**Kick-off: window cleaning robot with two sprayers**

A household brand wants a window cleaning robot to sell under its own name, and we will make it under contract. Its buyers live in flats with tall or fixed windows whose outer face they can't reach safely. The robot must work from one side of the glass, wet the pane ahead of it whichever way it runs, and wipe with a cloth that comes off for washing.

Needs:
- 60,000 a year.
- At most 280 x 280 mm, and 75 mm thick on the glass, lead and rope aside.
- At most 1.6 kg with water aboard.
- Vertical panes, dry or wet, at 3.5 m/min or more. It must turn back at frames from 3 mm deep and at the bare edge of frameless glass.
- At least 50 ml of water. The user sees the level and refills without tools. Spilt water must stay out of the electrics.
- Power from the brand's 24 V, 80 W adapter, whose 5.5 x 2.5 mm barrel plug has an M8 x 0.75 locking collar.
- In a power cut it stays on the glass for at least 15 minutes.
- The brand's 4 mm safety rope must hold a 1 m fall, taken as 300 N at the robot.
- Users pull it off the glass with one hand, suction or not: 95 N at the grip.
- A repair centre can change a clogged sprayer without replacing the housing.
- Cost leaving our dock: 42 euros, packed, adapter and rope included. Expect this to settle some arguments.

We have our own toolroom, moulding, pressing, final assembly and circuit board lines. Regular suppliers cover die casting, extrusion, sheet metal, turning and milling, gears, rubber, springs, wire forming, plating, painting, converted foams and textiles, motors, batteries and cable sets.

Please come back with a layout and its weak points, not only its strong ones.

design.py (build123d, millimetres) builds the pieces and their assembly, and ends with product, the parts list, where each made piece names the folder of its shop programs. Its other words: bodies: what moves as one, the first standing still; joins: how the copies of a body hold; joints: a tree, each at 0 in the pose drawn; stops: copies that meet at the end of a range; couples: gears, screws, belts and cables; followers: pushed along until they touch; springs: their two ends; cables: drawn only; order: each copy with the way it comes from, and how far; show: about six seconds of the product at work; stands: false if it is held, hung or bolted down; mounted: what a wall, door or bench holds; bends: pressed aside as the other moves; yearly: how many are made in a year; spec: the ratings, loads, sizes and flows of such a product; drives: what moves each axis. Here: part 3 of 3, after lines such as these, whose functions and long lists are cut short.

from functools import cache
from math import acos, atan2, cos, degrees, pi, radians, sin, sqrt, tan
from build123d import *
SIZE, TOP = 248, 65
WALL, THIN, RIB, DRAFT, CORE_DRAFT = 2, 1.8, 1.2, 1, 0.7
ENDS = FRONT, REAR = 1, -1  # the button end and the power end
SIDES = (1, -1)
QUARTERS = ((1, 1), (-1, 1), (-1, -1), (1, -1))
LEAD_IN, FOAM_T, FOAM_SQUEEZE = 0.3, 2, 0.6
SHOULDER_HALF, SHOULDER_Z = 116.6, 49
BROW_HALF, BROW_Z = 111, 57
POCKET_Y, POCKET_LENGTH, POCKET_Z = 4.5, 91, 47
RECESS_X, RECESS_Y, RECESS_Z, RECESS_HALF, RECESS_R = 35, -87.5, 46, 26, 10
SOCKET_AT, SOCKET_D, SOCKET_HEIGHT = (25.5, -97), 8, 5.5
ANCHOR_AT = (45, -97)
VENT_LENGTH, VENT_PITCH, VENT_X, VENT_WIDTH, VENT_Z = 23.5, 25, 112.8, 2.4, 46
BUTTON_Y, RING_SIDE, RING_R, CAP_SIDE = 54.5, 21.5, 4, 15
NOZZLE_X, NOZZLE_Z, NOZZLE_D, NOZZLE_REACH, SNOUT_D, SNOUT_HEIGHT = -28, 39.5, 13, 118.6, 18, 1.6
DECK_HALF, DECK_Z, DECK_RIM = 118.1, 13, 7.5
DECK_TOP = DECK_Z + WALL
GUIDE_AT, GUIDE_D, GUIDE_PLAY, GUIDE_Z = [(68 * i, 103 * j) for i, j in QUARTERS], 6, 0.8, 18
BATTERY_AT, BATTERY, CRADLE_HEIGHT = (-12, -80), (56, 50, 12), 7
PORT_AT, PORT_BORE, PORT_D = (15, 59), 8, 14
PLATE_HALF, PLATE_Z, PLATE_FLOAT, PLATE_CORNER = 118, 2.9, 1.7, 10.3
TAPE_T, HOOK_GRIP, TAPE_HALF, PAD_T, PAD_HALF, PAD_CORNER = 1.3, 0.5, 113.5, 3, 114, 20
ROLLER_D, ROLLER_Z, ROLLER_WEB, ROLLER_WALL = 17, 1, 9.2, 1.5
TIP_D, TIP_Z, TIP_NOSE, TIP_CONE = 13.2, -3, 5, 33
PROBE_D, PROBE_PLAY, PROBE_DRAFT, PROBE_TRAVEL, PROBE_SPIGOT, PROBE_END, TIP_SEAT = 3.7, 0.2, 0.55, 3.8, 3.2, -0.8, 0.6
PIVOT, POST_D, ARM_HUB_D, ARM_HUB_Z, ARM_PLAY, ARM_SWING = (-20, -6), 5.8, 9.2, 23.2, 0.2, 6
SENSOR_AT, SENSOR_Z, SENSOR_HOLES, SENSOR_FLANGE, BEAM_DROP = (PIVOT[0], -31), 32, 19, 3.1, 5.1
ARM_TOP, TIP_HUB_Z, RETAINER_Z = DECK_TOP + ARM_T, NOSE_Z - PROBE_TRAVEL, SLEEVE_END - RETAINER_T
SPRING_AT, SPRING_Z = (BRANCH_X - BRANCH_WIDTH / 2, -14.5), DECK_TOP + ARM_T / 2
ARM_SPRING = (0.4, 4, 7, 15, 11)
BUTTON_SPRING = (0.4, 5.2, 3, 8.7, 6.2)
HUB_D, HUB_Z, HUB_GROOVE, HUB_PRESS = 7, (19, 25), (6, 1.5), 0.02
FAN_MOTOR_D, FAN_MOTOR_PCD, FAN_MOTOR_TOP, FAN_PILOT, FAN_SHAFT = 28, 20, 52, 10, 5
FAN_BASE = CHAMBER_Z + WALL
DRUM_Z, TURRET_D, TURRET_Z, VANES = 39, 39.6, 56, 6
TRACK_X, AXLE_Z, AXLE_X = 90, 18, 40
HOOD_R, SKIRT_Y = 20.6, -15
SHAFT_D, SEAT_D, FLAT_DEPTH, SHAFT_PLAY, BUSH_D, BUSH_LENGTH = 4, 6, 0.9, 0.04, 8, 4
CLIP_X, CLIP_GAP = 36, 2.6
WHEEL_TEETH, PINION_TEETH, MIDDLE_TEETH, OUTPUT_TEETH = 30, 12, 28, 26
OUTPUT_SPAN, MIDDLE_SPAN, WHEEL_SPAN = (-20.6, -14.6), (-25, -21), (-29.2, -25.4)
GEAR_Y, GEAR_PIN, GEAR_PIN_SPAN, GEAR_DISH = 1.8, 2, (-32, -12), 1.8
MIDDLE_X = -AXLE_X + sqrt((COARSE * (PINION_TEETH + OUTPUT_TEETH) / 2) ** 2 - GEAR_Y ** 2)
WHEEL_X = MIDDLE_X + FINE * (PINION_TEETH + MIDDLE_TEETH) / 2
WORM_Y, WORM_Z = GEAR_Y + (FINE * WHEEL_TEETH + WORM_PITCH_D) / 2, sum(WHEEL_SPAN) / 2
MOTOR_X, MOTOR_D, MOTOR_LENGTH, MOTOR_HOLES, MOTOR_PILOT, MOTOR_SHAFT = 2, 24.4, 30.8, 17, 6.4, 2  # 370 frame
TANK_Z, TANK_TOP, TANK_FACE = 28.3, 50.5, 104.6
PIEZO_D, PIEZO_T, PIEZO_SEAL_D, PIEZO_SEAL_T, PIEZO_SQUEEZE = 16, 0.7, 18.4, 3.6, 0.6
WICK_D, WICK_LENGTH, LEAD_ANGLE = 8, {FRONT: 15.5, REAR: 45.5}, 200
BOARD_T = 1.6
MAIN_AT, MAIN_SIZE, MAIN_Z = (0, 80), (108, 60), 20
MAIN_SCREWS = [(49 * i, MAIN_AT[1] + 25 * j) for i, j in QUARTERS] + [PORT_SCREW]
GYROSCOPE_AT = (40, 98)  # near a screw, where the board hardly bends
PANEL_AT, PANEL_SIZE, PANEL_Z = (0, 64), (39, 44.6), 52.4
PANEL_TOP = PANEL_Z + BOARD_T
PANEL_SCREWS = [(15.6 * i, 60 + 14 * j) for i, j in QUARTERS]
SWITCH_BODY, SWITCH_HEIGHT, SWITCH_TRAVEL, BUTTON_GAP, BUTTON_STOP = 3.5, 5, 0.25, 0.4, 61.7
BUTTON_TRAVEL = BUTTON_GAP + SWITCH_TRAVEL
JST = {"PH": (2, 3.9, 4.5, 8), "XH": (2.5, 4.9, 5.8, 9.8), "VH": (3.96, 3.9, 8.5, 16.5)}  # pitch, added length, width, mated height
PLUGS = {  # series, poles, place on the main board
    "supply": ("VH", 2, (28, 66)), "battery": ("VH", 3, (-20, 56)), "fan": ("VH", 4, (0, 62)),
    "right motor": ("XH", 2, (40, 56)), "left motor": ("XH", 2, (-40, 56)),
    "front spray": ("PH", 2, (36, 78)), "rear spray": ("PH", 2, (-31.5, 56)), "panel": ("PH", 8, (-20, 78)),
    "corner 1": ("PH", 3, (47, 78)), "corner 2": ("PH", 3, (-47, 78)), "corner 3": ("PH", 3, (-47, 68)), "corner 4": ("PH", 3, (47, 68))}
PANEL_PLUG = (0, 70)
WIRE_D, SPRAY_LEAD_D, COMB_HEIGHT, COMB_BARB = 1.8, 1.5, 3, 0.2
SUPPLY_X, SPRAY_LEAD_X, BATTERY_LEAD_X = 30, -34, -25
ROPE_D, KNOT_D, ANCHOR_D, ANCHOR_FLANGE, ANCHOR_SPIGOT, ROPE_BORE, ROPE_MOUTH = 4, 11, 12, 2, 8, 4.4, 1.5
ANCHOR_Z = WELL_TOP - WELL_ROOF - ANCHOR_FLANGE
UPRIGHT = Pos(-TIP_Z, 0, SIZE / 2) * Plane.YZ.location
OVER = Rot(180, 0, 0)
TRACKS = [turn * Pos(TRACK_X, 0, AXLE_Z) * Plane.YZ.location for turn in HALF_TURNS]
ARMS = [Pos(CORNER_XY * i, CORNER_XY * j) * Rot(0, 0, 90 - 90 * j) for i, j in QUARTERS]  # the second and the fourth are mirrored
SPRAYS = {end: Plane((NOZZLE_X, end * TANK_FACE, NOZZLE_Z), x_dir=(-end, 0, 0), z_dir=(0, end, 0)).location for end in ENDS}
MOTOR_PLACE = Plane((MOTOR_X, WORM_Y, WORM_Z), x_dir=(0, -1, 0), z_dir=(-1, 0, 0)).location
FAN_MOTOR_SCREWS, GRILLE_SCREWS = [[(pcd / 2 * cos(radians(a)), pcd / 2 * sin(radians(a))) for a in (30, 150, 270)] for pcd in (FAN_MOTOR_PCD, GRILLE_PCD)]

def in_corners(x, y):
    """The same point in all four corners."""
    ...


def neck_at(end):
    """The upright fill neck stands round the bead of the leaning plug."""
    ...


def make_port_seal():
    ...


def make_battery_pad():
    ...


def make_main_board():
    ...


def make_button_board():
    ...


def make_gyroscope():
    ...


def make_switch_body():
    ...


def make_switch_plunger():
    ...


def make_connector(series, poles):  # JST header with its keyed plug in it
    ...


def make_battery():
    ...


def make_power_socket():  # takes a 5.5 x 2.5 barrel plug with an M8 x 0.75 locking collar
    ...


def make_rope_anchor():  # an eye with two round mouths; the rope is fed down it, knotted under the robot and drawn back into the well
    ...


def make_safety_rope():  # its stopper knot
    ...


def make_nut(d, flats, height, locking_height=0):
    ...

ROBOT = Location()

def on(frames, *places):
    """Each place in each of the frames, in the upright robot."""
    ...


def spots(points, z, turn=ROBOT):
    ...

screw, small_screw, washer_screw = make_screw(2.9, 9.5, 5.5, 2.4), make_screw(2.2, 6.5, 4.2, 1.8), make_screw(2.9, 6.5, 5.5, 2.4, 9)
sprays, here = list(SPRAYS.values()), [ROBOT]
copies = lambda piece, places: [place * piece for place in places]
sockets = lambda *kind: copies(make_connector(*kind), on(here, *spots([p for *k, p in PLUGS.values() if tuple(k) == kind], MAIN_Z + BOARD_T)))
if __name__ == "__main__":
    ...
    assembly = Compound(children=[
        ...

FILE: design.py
        UPRIGHT * Pos(*PANEL_AT, PANEL_Z) * make_button_board(),  # Button board-1
        UPRIGHT * Pos(0, BUTTON_Y, PANEL_TOP) * make_switch_body(),  # Switch body-1
        UPRIGHT * Pos(0, BUTTON_Y, PANEL_TOP) * make_switch_plunger(),  # Switch plunger-1
        *copies(small_screw, on(here, *spots(PANEL_SCREWS, PANEL_Z, OVER))),  # Panel screw
        UPRIGHT * Pos(*MAIN_AT, MAIN_Z) * make_main_board(),  # Main board-1
        UPRIGHT * Pos(*GYROSCOPE_AT, MAIN_Z + BOARD_T) * make_gyroscope(),  # Gyroscope-1
        *copies(small_screw, on(here, *spots(MAIN_SCREWS, MAIN_Z + BOARD_T))),  # Board screw
        UPRIGHT * Pos(*PORT_AT, MAIN_Z - FOAM_T + FOAM_SQUEEZE) * make_port_seal(),  # Port seal-1
        *sockets("VH", 2),  # Supply connector
        *sockets("VH", 3),  # Battery connector
        *sockets("VH", 4),  # Fan connector
        *sockets("XH", 2),  # Motor connector
        *sockets("PH", 2),  # Spray connector
        *sockets("PH", 3),  # Sensor connector
        *sockets("PH", 8),  # Panel connector
        UPRIGHT * Pos(*PANEL_PLUG, PANEL_Z) * OVER * make_connector("PH", 8),  # Panel connector-2
        UPRIGHT * Pos(*BATTERY_AT, DECK_TOP) * make_battery(),  # Battery-1
        UPRIGHT * Pos(*BATTERY_AT, DECK_TOP + BATTERY[2]) * make_battery_pad(),  # Battery pad-1
        UPRIGHT * Pos(*SOCKET_AT, RECESS_Z) * make_power_socket(),  # Power socket-1
        UPRIGHT * Pos(*SOCKET_AT, RECESS_Z) * make_nut(SOCKET_D, 10, 2),  # Socket nut-1
        UPRIGHT * Pos(*ANCHOR_AT, ANCHOR_Z) * make_rope_anchor(),  # Rope anchor-1
        UPRIGHT * Pos(*ANCHOR_AT, ANCHOR_Z) * make_safety_rope(),  # Safety rope-1
    ])


# The product

def at(frame, x=0, y=0, z=0):
    return [round(v, 3) for v in (UPRIGHT * frame * Pos(x, y, z)).position]


def way(frame, x, y, z):
    return [round(b - a, 3) for a, b in zip(at(frame), at(frame, x, y, z))]


def named(piece, count, group=0):
    """The names of count copies: the first lot, or a later one."""
    return [f"{piece}-{group * count + k + 1}" for k in range(count)]


def handed(piece, n):
    """The copy at corner n, of a piece that is mirrored at the second and the fourth."""
    return f"{piece if n % 2 else 'Mirrored ' + piece.lower()}-{(n + 1) // 2}"


def put(names, frame, direction, travel):
    return {"put": [names] if isinstance(names, str) else names, "from": way(frame, *direction), "travel": travel}


def made(name, material, finish, **more):
    return {name: {"folder": name.lower().replace(" ", "_"), "material": material, "finish": finish, **more}}


def bought(name, what, material, finish, grams, **more):
    return {name: {"bought": what, "material": material, "finish": finish, "grams": grams, **more}}


def thread(d, pitch, x, y, z0, z1, male=False):
    return {"male": male, "d": d, "pitch": pitch, "from": [x, y, z0], "to": [x, y, z1]}


def joint(name, kind, parent, frame, point, axis, **more):
    return {"name": name, "type": kind, "on": parent, "moves": name, "at": at(frame, *point), "axis": way(frame, *axis), **more}


def lead(d, colour, *points):
    """A cable through points of the robot: x, y, z, and its direction there."""
    return {"d": d, "finish": colour + " plastic", "through": [["body", at(ROBOT, *p[:3]), way(ROBOT, *Vector(p[3]).normalized())] for p in points]}


def plugged(name, pole=0):
    """Where a wire enters its plug on the main board, so many pitches from the middle."""
    series, poles, (x, y) = PLUGS[name]
    return x + pole * JST[series][0], y, MAIN_Z + BOARD_T + JST[series][3], DOWN


def wires(name, d, pitch, colours, *points):
    """Wires that lie flat side by side, from left to right, and end in a plug."""
    poles = [k - (len(colours) - 1) / 2 for k in range(len(colours))]
    rights = [Vector(RIGHT) if heading in (UP, DOWN) else Vector(heading).cross(Vector(UP)).normalized() for *place, heading in points]
    return [lead(d, colour, *[(*(Vector(place) + right * pole * pitch), heading) for (*place, heading), right in zip(points, rights)], plugged(name, pole * rights[-1].X))
            for pole, colour in zip(poles, colours)]


def service_loop(x, plug):
    """From the last comb to a plug: slack that lets the cover stand on its button end, beside the chassis, while the plugs are mated."""
    side, plug_x, plug_y = x / abs(x), *PLUGS[plug][2]
    out, home = (side, 0, 0), (-side, 0, 0)
    return [(x, 55, COMB_Z, AHEAD), (x + 12 * side, 67, LOOP_Z, out), (74 * side, 67, LOOP_Z, out), (82 * side, 75, LOOP_Z, AHEAD), (74 * side, 83, LOOP_Z, home),
            (plug_x + 8 * side, 83, LOOP_Z + 1, home), (plug_x, 75, LOOP_Z + 1, BACK), (plug_x, plug_y + 8, LOOP_Z + 1, BACK)]


def motor_tag(k, side):
    return (*(TRACKS[k] * MOTOR_PLACE * Pos(0, 9 * side, -MOTOR_LENGTH - 3)).position, (AHEAD, BACK)[k])


def piezo_lead(end):
    notch = SPRAYS[end] * Rot(0, 0, LEAD_ANGLE)
    return (*(notch * Pos(PIEZO_D / 2, 0, (PIEZO_SEAL_T + PIEZO_T + SPRAY_LEAD_D) / 2)).position, tuple(notch.x_axis.direction))


def sensor_lead(k):
    """From a corner sensor to the main board; those of the far corners run through the clips on the track guards."""
    (i, j), (x, y) = QUARTERS[k], in_corners(*SENSOR_AT)[k]
    high, plug_y = AXLE_Z + HOOD_R + CLIP_GAP / 2 + 0.1, PLUGS[f"corner {k + 1}"][2][1]
    run = [(i * 84, -70, high, AHEAD), (i * 84, -46, high, AHEAD), (i * 84, 46, high, AHEAD), (i * 74, 64, high, (-i, 0.7, 0))] if j < 0 else []
    return lead(1.8, "grey", (x, y, SENSOR_Z + SENSOR_FLANGE, UP), (x - 6 * i, y, high + 1, (-i, 0, 0)), *run, (i * 56, plug_y, 38, (-i, 0, 0)), plugged(f"corner {k + 1}"))


def panel_lead(pole):
    """One core from the button board, laid in a loop that lets the cover stand on its button end."""
    x, y = PANEL_PLUG[0] + pole * JST["PH"][0], PLUGS["panel"][2][1] + pole
    return lead(0.9, "grey", (x, PANEL_PLUG[1], PANEL_Z - JST["PH"][3], DOWN), (x + 6, y - 2, 40.5, (1, 0.6, 0)), (27, y, 40.5, RIGHT), (30.5, y, 37, DOWN), (27, y, 33.5, LEFT),
                (plugged("panel", pole)[0] + 5, y, 34, LEFT), plugged("panel", pole))


UP, DOWN, AHEAD, BACK, LEFT, RIGHT = (0, 0, 1), (0, 0, -1), (0, 1, 0), (0, -1, 0), (-1, 0, 0), (1, 0, 0)
DRUM_WIRE_Z, COMB_Z, LOOP_Z = DRUM_Z + 0.95, POCKET_Z - WALL - 0.95, 47  # wires on the fan cover, under the handle floor, and in their loops
WHITE, DARK, BLACK, GREY = "#f4f5f7 plastic", "#2b2c2f plastic", "#141416 plastic", "#55585e plastic"
TRACK_NAMES = ("right", "left")
TRACK_MOTOR = "brushed DC motor 370, 24 V 2.5 W, 6000 rpm at 4 mN m, knurled shaft"
FAN_MOTOR = "brushless motor 28 x 22 with driver, speed input and two ball bearings, 60 W, up to 20000 rpm from 12 to 24 V, three M3 on 20"
SWITCH = "momentary push switch for surface mounting, 6 x 6, 5 high, 2.6 N, 12 V 50 mA"
WASHER_SCREW = dict(what="washer-head tapping screw 2.9 x 6.5, washer 9", material="steel", finish="zinc steel", grams=0.9, threads=[thread(2.9, -1.3, 0, 0, 0, -6.5, True)])

def track_steps(k):
    track, one = TRACKS[k], lambda piece: f"{piece}-{k + 1}"
    motor, bushes = track * MOTOR_PLACE, named("Bush", 2, k)
    return [
        {"group": f"motor {k + 1}", "steps": [
            {"put": [one("Track motor"), one("Track motor rotor")]}, put(one("Motor plate"), motor, UP, 25),
            put(named("Motor screw", 2, k), motor, UP, 25), put(one("Worm"), motor, UP, 15)]},
        {"group": f"guard {k + 1}", "steps": [{"put": [one("Track guard")]}, put(bushes[1], track, DOWN, 25)]},
        {"group": f"track {k + 1}", "steps": [
            {"put": [one("Track carrier")]}, put(bushes[0], track, UP, 25), put(named("Gear pin", 2, k), track, DOWN, 15),
            put(one("Drive shaft"), track, UP, 35), put(one("Output gear"), track, DOWN, 15), put(one("Middle gear"), track, DOWN, 20),
            put(one("Worm wheel"), track, DOWN, 20),
            {"put": [f"@motor {k + 1}"], "path": [way(track, 0, 0, -2.2), way(track, 0, 25, 0)]},
            put(one("Gear shell"), track, DOWN, 35), put(named("Shell screw", 3, k), track, UP, 25),
            put(one("Idler axle"), track, UP, 35), put([one("Drive pulley"), one("Idler pulley")], track, UP, 30), put(one("Track belt"), track, UP, 30),
            put(f"@guard {k + 1}", track, UP, 30), put(named("Guard screw", 2, k), track, UP, 15), put(named("Jack screw", 2, k), track, RIGHT, 25)]}]


def corner_steps(n):
    one = lambda piece: f"{piece}-{n}"
    return {"group": f"corner {n}", "steps": [
        {"put": [handed("Corner arm", n)]}, put(one("Roller"), ROBOT, DOWN, 15), put(one("Roller retainer"), ROBOT, DOWN, 12), put(handed("Probe", n), ROBOT, UP, 28),
        put(one("Probe spring"), ROBOT, DOWN, 12), put(one("Probe tip"), ROBOT, DOWN, 12), put(one("Arm spring"), ROBOT, (-QUARTERS[n - 1][0], 0, 0), 8)]}


def tank_steps(k, name):
    spray, one = SPRAYS[ENDS[k]], lambda piece: f"{piece}-{k + 1}"
    return [
        {"group": f"atomiser {k + 1}", "steps": [{"put": [one("Atomiser")]}, put(one("Atomiser seal"), spray, UP, 8)]},
        {"group": f"tank {k + 1}", "steps": [
            {"put": [f"{name} tank-1"]}, put(one("Tank felt"), ROBOT, UP, 25), put(f"{name} tank lid-1", ROBOT, UP, 10),
            put([one("Breather"), one("Neck gasket"), f"{name} window gasket-1"], ROBOT, UP, 20),
            put(f"{name} wick-1", spray, UP, 55), put(f"@atomiser {k + 1}", spray, UP, 10),
            put(one("Atomiser cap"), spray, UP, 10), put(named("Cap screw", 2, k), spray, UP, 10)]}]


CONNECTORS = ["Supply connector-1", "Battery connector-1", "Fan connector-1", *named("Motor connector", 2), *named("Spray connector", 2),
              *named("Sensor connector", 4), "Panel connector-1"]
SUCTION = 0.03  # bar
RATIO = WHEEL_TEETH * MIDDLE_TEETH * OUTPUT_TEETH / PINION_TEETH ** 2  # 152 to 1

product = {
    "name": "Window cleaning robot with two sprayers",
    "yearly": 60000,
    "pieces": {
        **made("Top cover", "ABS", WHITE), **made("Frame", "ABS", WHITE), **made("Handle floor", "ABS", DARK), **made("Chassis", "ABS", GREY),
        **made("Inlet grille", "ABS", BLACK), **made("Pad plate", "ABS", BLACK), **made("Hook tape", "fabric", "black fabric"), **made("Microfibre pad", "fabric", "#3a3d42 fabric"),
        **made("Cavity seal", "rubber EPDM", "black rubber"), **made("Port seal", "foam", "black foam"), **made("Battery pad", "foam", "black foam"),
        **made("Plate spring", "stainless steel 304", "stainless steel"), **made("Arm spring", "stainless steel 304", "stainless steel"),
        **made("Probe spring", "stainless steel 304", "stainless steel"), **made("Button spring", "stainless steel 304", "stainless steel"),
        **made("Track carrier", "ABS", DARK), **made("Track guard", "ABS", DARK), **made("Gear shell", "ABS", DARK),
        **made("Motor plate", "galvanised steel DX51D", "zinc steel"), **made("Worm", "brass C360", "brass"),
        **made("Worm wheel", "acetal (POM)", "white plastic"), **made("Middle gear", "PA6-GF30", "#e6dfc8 plastic"), **made("Output gear", "acetal (POM)", "white plastic"),
        **made("Drive shaft", "stainless steel 303", "stainless steel"), **made("Drive pulley", "acetal (POM)", "white plastic"),
        **made("Idler pulley", "acetal (POM)", "white plastic"), **made("Idler axle", "stainless steel 303", "stainless steel"),
        **made("Fan bracket", "ABS", DARK), **made("Fan cover", "ABS", DARK), **made("Impeller", "PA6-GF30", BLACK), **made("Impeller shroud", "PA6-GF30", BLACK),
        **made("Impeller hub", "brass C360", "brass"), **made("Corner arm", "PA6", GREY), **made("Mirrored corner arm", "PA6", GREY), **made("Roller", "acetal (POM)", GREY),
        **made("Probe", "acetal (POM)", BLACK), **made("Mirrored probe", "acetal (POM)", BLACK), **made("Probe tip", "acetal (POM)", GREY),
        **made("Front tank", "ABS", DARK), **made("Rear tank", "ABS", DARK), **made("Front tank lid", "ABS", DARK), **made("Rear tank lid", "ABS", DARK),  # smoked ABS through which the level shows
        **made("Neck gasket", "foam", "black foam"), **made("Front window gasket", "foam", "black foam"), **made("Rear window gasket", "foam", "black foam"),
        **made("Fill plug", "silicone", "#2b2c2f rubber"), **made("Atomiser seal", "silicone", "white rubber"),
        **made("Tank felt", "felt", "white felt"), **made("Atomiser cap", "ABS", DARK), **made("Nozzle", "silicone", "#f4f5f7 rubber"),
        **made("Light ring", "PC", "#18a6f2 plastic"), **made("Button", "PC", BLACK), **made("Indicator lens", "PC", "#33363c plastic"),  # the ring is clear and lit blue
        **made("Main board", "FR4", "green"), **made("Button board", "FR4", "green"),
        **made("Rope anchor", "stainless steel 303", "blackened steel"),
        **bought("Safety rope", "braided polyester safety rope 4 mm, 3 kN, 4.5 m long with snap hook", "polyester", "white fabric", 1.5),  # the mass of its knot; the rest hangs from the hook
        **bought("Track belt", "timing belt T5, 18 wide, endless, 260 long, 52 teeth, glass cords, with a siped silicone back of 1.5", "rubber", "#8b8e93 rubber", 17),
        **bought("Roller retainer", "push-on retaining ring for a shaft of 6, 12 x 0.3", "stainless spring steel 301", "stainless steel", 0.2),
        **bought("Track motor", TRACK_MOTOR, "steel", "zinc steel", 34, threads=[thread(3, 0.5, side * MOTOR_HOLES / 2, 0, 0, -4.2) for side in SIDES]),
        **bought("Track motor rotor", TRACK_MOTOR, "steel", "steel", 18),
        **bought("Fan stator", FAN_MOTOR, "aluminium", "black paint", 42, threads=[thread(3, 0.5, x, y, FAN_BASE, FAN_BASE + 5) for x, y in FAN_MOTOR_SCREWS]),
        **bought("Fan rotor", FAN_MOTOR, "stainless steel", "stainless steel", 26, threads=[thread(SHAFT_D, 0.7, 0, 0, HUB_Z[0], HUB_Z[0] - 6, True)]),
        **bought("Corner sensor", "slotted optical switch, 3.1 mm gap, 3.3 V, with flange and three leads", "PC", "black plastic", 1),
        **bought("Gyroscope", "three-axis gyroscope and accelerometer chip, 2.5 x 3 x 0.8, 3.3 V, for surface mounting", "FR4", "black plastic", 0.02),
        **bought("Atomiser", "piezo mesh atomiser disc 16 mm, 110 kHz 1.5 W, with two leads", "stainless steel", "stainless steel", 0.6),
        **bought("Front wick", f"cotton humidifier wick 8 x {WICK_LENGTH[FRONT]}", "felt", "white felt", 0.2),
        **bought("Rear wick", f"cotton humidifier wick 8 x {WICK_LENGTH[REAR]}", "felt", "white felt", 0.5),
        **bought("Breather", "self-adhesive waterproof vent membrane on polyester, 8 mm", "polyester", "white plastic", 0.02),
        **bought("Battery", "lithium polymer battery pack 4S 14.8 V 650 mAh 10 C, with balancing protection board for 8 A and thermistor", "lithium polymer", "#2a5db0 plastic", 70),
        **bought("Power socket", "DC barrel socket 5.5 x 2.5, 24 V 5 A, threaded barrel M8x0.75", "brass", "nickel", 5, threads=[thread(SOCKET_D, 0.75, 0, 0, -WALL, SOCKET_HEIGHT, True)]),
        **bought("Socket nut", "thin panel nut M8x0.75, hexagon 10, 2 thick, brass", "brass", "nickel", 0.6, threads=[thread(SOCKET_D, 0.75, 0, 0, 0, 2)]),
        **bought("Switch body", SWITCH, "PA6", "black plastic", 0.25), **bought("Switch plunger", SWITCH, "acetal (POM)", "grey plastic", 0.03),
        **bought("Bush", "sintered bronze bush 4 x 8 x 4", "sintered bronze SINT-A50, oil-soaked", "bronze", 1),
        **bought("Supply connector", "JST VH connector, 2 poles, 10 A, header with plug", "PA6", "white plastic", 1.2),
        **bought("Battery connector", "JST VH connector, 3 poles, 10 A, header with plug", "PA6", "white plastic", 1.7),
        **bought("Fan connector", "JST VH connector, 4 poles, 10 A, header with plug", "PA6", "white plastic", 2.2),
        **bought("Motor connector", "JST XH connector, 2 poles, 3 A, header with plug", "PA6", "white plastic", 0.4),
        **bought("Spray connector", "JST PH connector, 2 poles, 2 A, header with plug", "PA6", "white plastic", 0.2),
        **bought("Sensor connector", "JST PH connector, 3 poles, 2 A, header with plug", "PA6", "white plastic", 0.3),
        **bought("Panel connector", "JST PH connector, 8 poles, 2 A, header with plug", "PA6", "white plastic", 0.7),
        **bought("Plate screw", **WASHER_SCREW), **bought("Arm screw", **WASHER_SCREW),
        **{f"{use} screw": {"bought": "TAPPING 2.9x9.5"} for use in ("Cover", "Frame", "Floor", "Guard", "Track", "Sensor")}, "Fan screw": {"bought": "TAPPING 2.9x13"},
        **{f"{use} screw": {"bought": "TAPPING 2.2x6.5"} for use in ("Shell", "Cap", "Tank", "Panel", "Board", "Grille")},
        "Motor screw": {"bought": "ISO7045 M3x5"}, "Fan motor screw": {"bought": "ISO7045 M3x6"}, "Jack screw": {"bought": "ISO4026 M3x6"},  # all with a locking patch
        "Impeller nut": {"bought": "ISO10511 M4"},
        **bought("Gear pin", "hardened dowel pin 2 x 20", "bearing steel 100Cr6, hardened and ground", "steel", 0.5),  # shut in between two blind seats
    },
    "bodies": {
        "body": ["Chassis-1"],
        "pad": ["Pad plate-1", "Hook tape-1", "Cavity seal-1", *named("Plate screw", 4)], "cloth": ["Microfibre pad-1"],
        "fan": ["Fan rotor-1", "Impeller hub-1", "Impeller-1", "Impeller shroud-1", "Impeller nut-1"],
        "button": ["Button-1"], "switch": ["Switch plunger-1"], "front plug": ["Fill plug-1"], "rear plug": ["Fill plug-2"],
        **{f"{side} {body}": [f"{piece}-{k + 1}" for piece in pieces] for k, side in enumerate(TRACK_NAMES) for body, pieces in (
            ("track", ("Drive shaft", "Drive pulley", "Output gear")), ("idler", ("Idler pulley",)), ("middle gear", ("Middle gear",)),
            ("worm wheel", ("Worm wheel",)), ("worm", ("Worm", "Track motor rotor")))},
        **{f"{body} {n}": copies for n in (1, 2, 3, 4) for body, copies in (
            ("arm", [handed("Corner arm", n), f"Roller retainer-{n}"]), ("roller", [f"Roller-{n}"]), ("probe", [handed("Probe", n), f"Probe tip-{n}"]))},
    },
    "joins": [
        ["Hook tape-1", "Pad plate-1", "glue"], ["Cavity seal-1", "Pad plate-1", "glue"], ["Port seal-1", "Chassis-1", "glue"], ["Battery pad-1", "Battery-1", "glue"],
        ["Impeller shroud-1", "Impeller-1", "weld"], ["Front tank lid-1", "Front tank-1", "weld"], ["Rear tank lid-1", "Rear tank-1", "weld"],  # ultrasonic
        *[[f"{a}-{n}", f"{b}-{n}", "press"] for n in (1, 2) for a, b in (
            ("Worm", "Track motor rotor"), ("Output gear", "Drive shaft"))],  # both on knurls
        ["Impeller-1", "Impeller hub-1", "overmould"], ["Impeller hub-1", "Fan rotor-1", "press"], ["Rope anchor-1", "Chassis-1", "press"],
        *[join for n in (1, 2) for join in ([f"Nozzle-{n}", f"Atomiser cap-{n}", "press"], [f"Nozzle-{n}", "Top cover-1", "snap"])],
        *[join for n, name in enumerate(("Front", "Rear"), 1) for join in (
            [f"{name} wick-1", f"{name} tank-1", "press"], [f"Tank felt-{n}", f"{name} tank-1", "glue"],
            *[[piece, f"{name} tank lid-1", "glue"] for piece in (f"Breather-{n}", f"Neck gasket-{n}", f"{name} window gasket-1")])],
        *[[bush, f"{holder}-{k + 1}", "press"] for k in (0, 1) for bush, holder in zip(named("Bush", 2, k), ("Track carrier", "Track guard"))],
        *[[f"Roller retainer-{n}", handed("Corner arm", n), "press"] for n in (1, 2, 3, 4)],
        *[[handed("Probe", n), f"Probe tip-{n}", "weld"] for n in (1, 2, 3, 4)],  # ultrasonic
        *[[connector, "Main board-1", "solder"] for connector in CONNECTORS], ["Gyroscope-1", "Main board-1", "solder"],
        ["Panel connector-2", "Button board-1", "solder"], ["Switch body-1", "Button board-1", "solder"],
    ],
    "joints": [
        joint("fan", "hinge", "body", ROBOT, (0, 0, FAN_BASE), DOWN),
        *[j for side, track in zip(TRACK_NAMES, TRACKS) for j in (
            joint(f"{side} track", "hinge", "body", track, (-AXLE_X, 0, 0), UP), joint(f"{side} idler", "hinge", "body", track, (AXLE_X, 0, 0), UP),
            joint(f"{side} middle gear", "hinge", "body", track, (MIDDLE_X, GEAR_Y, MIDDLE_SPAN[1]), UP),
            joint(f"{side} worm wheel", "hinge", "body", track, (WHEEL_X, GEAR_Y, WORM_Z), UP), joint(f"{side} worm", "hinge", "body", track * MOTOR_PLACE, (0, 0, 0), UP))],
        joint("pad", "slide", "body", ROBOT, (0, 0, DECK_Z), UP, range=[0, PLATE_FLOAT]),
        joint("cloth", "slide", "pad", ROBOT, (0, 0, PLATE_Z - TAPE_T), DOWN, range=[0, 20], loose=True),  # held by hook and loop, and peeled off for washing
        *[j for n, (corner, pivot) in enumerate(zip(ARMS, in_corners(*PIVOT)), 1) for j in (
            joint(f"arm {n}", "hinge", "body", ROBOT, (*pivot, ARM_TOP), DOWN if n % 2 else UP, range=[0, ARM_SWING]),
            joint(f"roller {n}", "hinge", f"arm {n}", corner, (0, 0, ROLLER_WEB + 2), UP),
            joint(f"probe {n}", "slide", f"arm {n}", corner, (0, 0, DECK_Z), UP, range=[0, PROBE_TRAVEL]))],
        joint("button", "slide", "body", ROBOT, (0, BUTTON_Y, TOP), DOWN, range=[0, BUTTON_TRAVEL]),
        joint("switch", "slide", "body", ROBOT, (0, BUTTON_Y, PANEL_TOP + SWITCH_BODY), DOWN, range=[0, SWITCH_TRAVEL]),
        *[joint(name, "slide", "body", ROBOT, (*neck_at(end), BROW_Z), UP, range=[0, 20], loose=True) for name, end in (("front plug", FRONT), ("rear plug", REAR))],
    ],
    "stops": [
        {"joint": "pad", "at": 0, "between": ["Plate screw-1", "Chassis-1"]}, {"joint": "pad", "at": PLATE_FLOAT, "between": ["Pad plate-1", "Chassis-1"]},
        {"joint": "button", "at": 0, "between": ["Button-1", "Light ring-1"]}, {"joint": "switch", "at": SWITCH_TRAVEL, "between": ["Switch plunger-1", "Switch body-1"]},
        *[stop for n in (1, 2, 3, 4) for stop in (
            *[{"joint": f"arm {n}", "at": end, "between": [handed("Corner arm", n), "Chassis-1"]} for end in (0, ARM_SWING)],
            {"joint": f"probe {n}", "at": 0, "between": [handed("Probe", n), handed("Corner arm", n)]},
            {"joint": f"probe {n}", "at": PROBE_TRAVEL, "between": [f"Probe tip-{n}", handed("Corner arm", n)]})],
    ],
    "couples": [couple for n, side in enumerate(TRACK_NAMES, 1) for couple in (
        {"follows": f"{side} idler", "drive": f"{side} track", "between": [f"Idler pulley-{n}", f"Drive pulley-{n}"], "belt": f"Track belt-{n}"},
        {"follows": f"{side} middle gear", "drive": f"{side} track", "ratio": -OUTPUT_TEETH / PINION_TEETH, "between": [f"Middle gear-{n}", f"Output gear-{n}"]},
        {"follows": f"{side} worm wheel", "drive": f"{side} middle gear", "ratio": -MIDDLE_TEETH / PINION_TEETH, "between": [f"Worm wheel-{n}", f"Middle gear-{n}"]},
        {"follows": f"{side} worm", "drive": f"{side} worm wheel", "ratio": -WHEEL_TEETH, "between": [f"Worm-{n}", f"Worm wheel-{n}"]})],
    "followers": [{"joint": "switch", "between": ["Switch plunger-1", "Button-1"], "toward": -1}],
    "bends": [["Cavity seal-1", "Chassis-1"]],  # the lip folds down as the pad rises
    "springs": [
        {"copy": "Button spring-1", "from": ["body", at(ROBOT, 0, BUTTON_Y, PANEL_TOP + SWITCH_BODY)], "to": ["button", at(ROBOT, 0, BUTTON_Y, PANEL_TOP + SWITCH_BODY + BUTTON_SPRING[4])]},
        *[{"copy": f"Plate spring-{n}", "from": ["pad", at(ROBOT, *p, PLATE_Z + WALL)], "to": ["body", at(ROBOT, *p, DECK_Z)]} for n, p in enumerate(GUIDE_AT, 1)],
        *[{"copy": f"Probe spring-{n}", "from": [f"probe {n}", at(c, z=TIP_SEAT)], "to": [f"arm {n}", at(c, z=RETAINER_Z)]} for n, c in enumerate(ARMS, 1)],
        *[{"copy": f"Arm spring-{n}", "from": [f"arm {n}", at(ROBOT, *peg, SPRING_Z)], "to": ["body", at(ROBOT, *pocket, SPRING_Z)]}
          for n, (peg, pocket) in enumerate(zip(in_corners(*SPRING_AT), in_corners(SPRING_AT[0] - ARM_SPRING[4], SPRING_AT[1])), 1)],
    ],
    # Fan: 74 mm at 20000 rpm is 77 m/s at the rim, about 3600 Pa; a leak of 4 l/s through the cloth and the losses of grille and vents leave 3000 Pa in the cavity.
    # Tracks: 4 mN m x 152 x 0.4 efficiency; the current limit sets the peak, and the worm locks. 237 degrees a second are 66 mm/s.
    "drives": [
        *[{"joint": f"{side} track", "by": [f"Track motor-{n}", f"Track motor rotor-{n}"], "rated": 0.24, "peak": 0.5, "speed": round(6000 * 6 / RATIO)}
          for n, side in enumerate(TRACK_NAMES, 1)],
        {"joint": "fan", "by": ["Fan stator-1", "Fan rotor-1"], "rated": 0.022, "peak": 0.03, "speed": 120000},
    ],
    # Rails: 24 V, 3.3 A from the outside adapter, by socket, supply plug and 5 A fuse. Motor rail: 24 V through the changeover transistor, or 14.8 V
    # from the battery through its 10 A plug, 7 A fuse, 19 A switch and 8 A diode, 5 A at most. Charger: 0.25 A, then 16.7 V, from the 24 V; full in 3 hours.
    # Logic: 3.3 V, 0.1 A from the motor rail. Spray: 0.15 A from the 24 V; it and the charger are off during a turn on the spot.
    # Fan (own driver, 2.5 A at 24 V and 5 A at 12 V; speed command, plus, minus, speed pulse): fan plug. Track motors (0.16 A, 0.3 A limit): one H-bridge and plug each.
    # Atomisers: one resonant driver and plug each. Corner sensors: controller inputs, one plug each. Gyroscope: the controller's serial bus. Button, lamps, remote receiver: panel ribbon.
    # A press on the button stops tracks and spray and leaves the fan running; a long press switches off.
    "cables": [
        *wires("supply", WIRE_D, WIRE_D + RIB, ("black", "red"), (*SOCKET_AT, RECESS_Z - WALL - 11, DOWN), (SOCKET_AT[0], -88, 24, AHEAD), (SUPPLY_X, -56, 24, AHEAD),
               (SUPPLY_X, -48, 32, UP), (SUPPLY_X, -48, 37, UP), (SUPPLY_X, -41, COMB_Z, AHEAD), *service_loop(SUPPLY_X, "supply")),
        *wires("battery", WIRE_D, WIRE_D + RIB, ("red", "white", "black"), (BATTERY_LEAD_X, BATTERY_AT[1] + BATTERY[1] / 2, 21, AHEAD), (BATTERY_LEAD_X, -48, 28, UP),
               (BATTERY_LEAD_X, -48, 33, UP), (BATTERY_LEAD_X, -41, DRUM_WIRE_Z, AHEAD), (BATTERY_LEAD_X, 30, DRUM_WIRE_Z, AHEAD), (PLUGS["battery"][2][0], 50, 43.7, AHEAD)),
        *wires("fan", 1.5, 1.6, ("blue", "red", "black", "yellow"), (0, FAN_MOTOR_D / 2, FAN_BASE + 3, AHEAD), (0, 45, FAN_BASE + 3, AHEAD), (0, 50, 38, UP), (0, 56, 44.2, AHEAD)),
        lead(1.2, "red", motor_tag(0, -1), (48, 45, 36, (-1, 1, 0.5)), (41, 51, 38, (-0.6, 1, 0)), plugged("right motor", -0.5)),
        lead(1.2, "black", motor_tag(0, 1), (62, 46, 36, (-1, 0.4, 0.2)), (47, 53, 38, (-1, 0.5, 0)), plugged("right motor", 0.5)),
        *[lead(1.2, colour, motor_tag(1, side), (-64 - 4 * side, -45, 41, UP), (-65 - side, -36, 50.5, AHEAD), (-65 - side, 36, 50.5, AHEAD),
               (-61 - side, 51 + side, 41, (0.6, 1, -0.6)), (-48, 56 + side, 38, RIGHT), plugged("left motor", side / 2)) for side, colour in ((-1, "red"), (1, "black"))],
        lead(SPRAY_LEAD_D, "white", piezo_lead(FRONT), (-8, 108.5, 34, RIGHT), (47, 108.5, 34, RIGHT), (55, 100, 37, BACK), (55, 91, 42, (0, -1, 0.2)), (43, 80, 41, (-1, -0.4, -0.4)),
             plugged("front spray")),
        lead(SPRAY_LEAD_D, "white", piezo_lead(REAR), (-46, -100, 33, AHEAD), (-46, -64, 33, AHEAD), (SPRAY_LEAD_X, -42, COMB_Z, AHEAD), *service_loop(SPRAY_LEAD_X, "rear spray"),
             plugged("rear spray")),
        *[sensor_lead(k) for k in range(4)],
        *[panel_lead(k - 3.5) for k in range(8)],
        {**lead(ROPE_D, "white", (*ANCHOR_AT, ANCHOR_Z - KNOT_D, UP), (*ANCHOR_AT, RECESS_Z, UP), (ANCHOR_AT[0], ANCHOR_AT[1] - 12, RECESS_Z + 12, BACK),
                (ANCHOR_AT[0], ROPE_D / 2 - SIZE / 2, RECESS_Z + 25, UP), (ANCHOR_AT[0], ROPE_D / 2 - SIZE / 2, RECESS_Z + 40, UP)), "finish": "white fabric"},
    ],
    "order": [
        *track_steps(0), *track_steps(1), *[corner_steps(n) for n in (1, 2, 3, 4)], *tank_steps(0, "Front"), *tank_steps(1, "Rear"),
        {"group": "impeller", "steps": [{"put": ["Impeller hub-1"]}, put("Impeller-1", ROBOT, UP, 12), put("Impeller shroud-1", ROBOT, DOWN, 10)]},
        {"group": "fan", "steps": [
            {"put": ["Fan stator-1", "Fan rotor-1"]}, put("Fan bracket-1", ROBOT, DOWN, 25), put(named("Fan motor screw", 3), ROBOT, DOWN, 15),
            put("@impeller", ROBOT, DOWN, 15), put("Impeller nut-1", ROBOT, DOWN, 10)]},
        {"group": "plate", "steps": [{"put": ["Pad plate-1"]}, put(["Cavity seal-1", *named("Plate spring", 4)], ROBOT, UP, 20)]},
        {"group": "main board", "steps": [{"put": ["Main board-1"]}, put([*CONNECTORS, "Gyroscope-1"], ROBOT, UP, 10)]},
        {"group": "button board", "steps": [
            {"put": ["Button board-1"]}, put(["Switch body-1", "Switch plunger-1"], ROBOT, UP, 10), put("Panel connector-2", ROBOT, DOWN, 10)]},
        {"group": "cover", "steps": [
            {"put": ["Top cover-1"]}, put(["Light ring-1", *named("Indicator lens", 3)], ROBOT, DOWN, 40), put("Button-1", ROBOT, DOWN, 40), put("Button spring-1", ROBOT, DOWN, 40),
            put("@button board", ROBOT, DOWN, 40), put(named("Panel screw", 4), ROBOT, DOWN, 40), put("Handle floor-1", ROBOT, DOWN, 40),
            put(named("Floor screw", 4), ROBOT, DOWN, 35), put("Power socket-1", ROBOT, DOWN, 30), put("Socket nut-1", ROBOT, UP, 20),
            put("@tank 1", ROBOT, DOWN, 40), put("@tank 2", ROBOT, DOWN, 40), put(named("Tank screw", 5), ROBOT, DOWN, 35),
            put("Nozzle-1", SPRAYS[FRONT], UP, 15), put("Nozzle-2", SPRAYS[REAR], UP, 15)]},
        {"put": ["Chassis-1"]}, put("Port seal-1", ROBOT, UP, 20), put("Rope anchor-1", ROBOT, DOWN, 45),
        put("Inlet grille-1", ROBOT, DOWN, 15), put(named("Grille screw", 3), ROBOT, DOWN, 15),
        put("@plate", ROBOT, DOWN, 20), put(named("Plate screw", 4), ROBOT, UP, 30),
        put("@fan", ROBOT, UP, 35), put("Fan cover-1", ROBOT, UP, 30), put(named("Fan screw", 4), ROBOT, UP, 35),
        put("@track 1", ROBOT, UP, 60), put("@track 2", ROBOT, UP, 60), put(named("Track screw", 8), ROBOT, UP, 45),
        *[put(f"@corner {n}", ROBOT, UP, 50) for n in (1, 2, 3, 4)], put(named("Arm screw", 4), ROBOT, UP, 45),
        put(named("Corner sensor", 4), ROBOT, UP, 35), put(named("Sensor screw", 8), ROBOT, UP, 35),
        put("@main board", ROBOT, UP, 40), put(named("Board screw", len(MAIN_SCREWS)), ROBOT, UP, 40), put("Battery-1", ROBOT, UP, 45), put("Battery pad-1", ROBOT, UP, 35),
        put("Frame-1", ROBOT, UP, 50), put(named("Frame screw", 4), ROBOT, UP, 40),
        put("@cover", ROBOT, UP, 40), put(named("Cover screw", 4), ROBOT, DOWN, 60),
        put("Hook tape-1", ROBOT, DOWN, 15), put("Safety rope-1", ROBOT, DOWN, 45), put("Microfibre pad-1", ROBOT, DOWN, 15), put(named("Fill plug", 2), ROBOT, UP, 20),
    ],
    "show": [
        {"move": {"front plug": 20, "rear plug": 20, "cloth": 20}, "seconds": 0.5}, {"move": {"front plug": 0, "rear plug": 0, "cloth": 0}, "seconds": 0.5},
        {"move": {"button": BUTTON_TRAVEL}, "light": True, "seconds": 0.3},
        {"move": {"button": 0, "fan": 720, "pad": 0.6, **{f"probe {n}": -TIP_Z for n in (1, 2, 3, 4)}}, "seconds": 0.7},
        {"move": {"fan": 2880, "right track": -360, "left track": 360}, "seconds": 1.5, "steady": True},
        {"move": {"fan": 3240, "arm 1": ARM_SWING, "arm 2": ARM_SWING, "roller 1": 180, "roller 2": -180}, "seconds": 0.3},
        {"move": {"fan": 5040, "arm 1": 0, "arm 2": 0, "right track": -630, "left track": 90}, "seconds": 1.2, "steady": True},
        {"move": {"fan": 6480, "right track": -870, "left track": 330, "probe 1": 0, "probe 2": 0}, "seconds": 1, "steady": True},
    ],
    "stands": False,
    "mounted": ["Chassis-1"],
    "spec": {
        "size": [TOP - TIP_Z, SIZE, SIZE],  # 65 thick on the glass, where the probes are pushed in
        "grams": 1340,
        "volts": 24, "watts": 80,
        "flows": [{"of": "air", "bar": SUCTION, "in": at(ROBOT, 12, 12, PLATE_Z), "out": at(ROBOT, VENT_X + VENT_WIDTH / 2, 0, SHOULDER_Z - 0.5)},
                  *[{"of": "water", "bar": 0.01, "in": at(ROBOT, *neck_at(end), TANK_TOP - 4), "out": at(SPRAYS[end], z=NOZZLE_REACH - TANK_FACE - 1)} for end in ENDS]],
        "loads": [{"in": "Pad plate-1", "bar": SUCTION}, {"in": "Chassis-1", "bar": SUCTION},
                  {"on": "Rope anchor-1", "newtons": 300, "way": way(ROBOT, *BACK)},  # a fall of 1 m into the rope
                  {"on": "Top cover-1", "newtons": 95, "way": way(ROBOT, *UP), "at": at(ROBOT, 0, POCKET_Y, TOP - WALL)}],  # pulled off the glass by its handle
    },
}
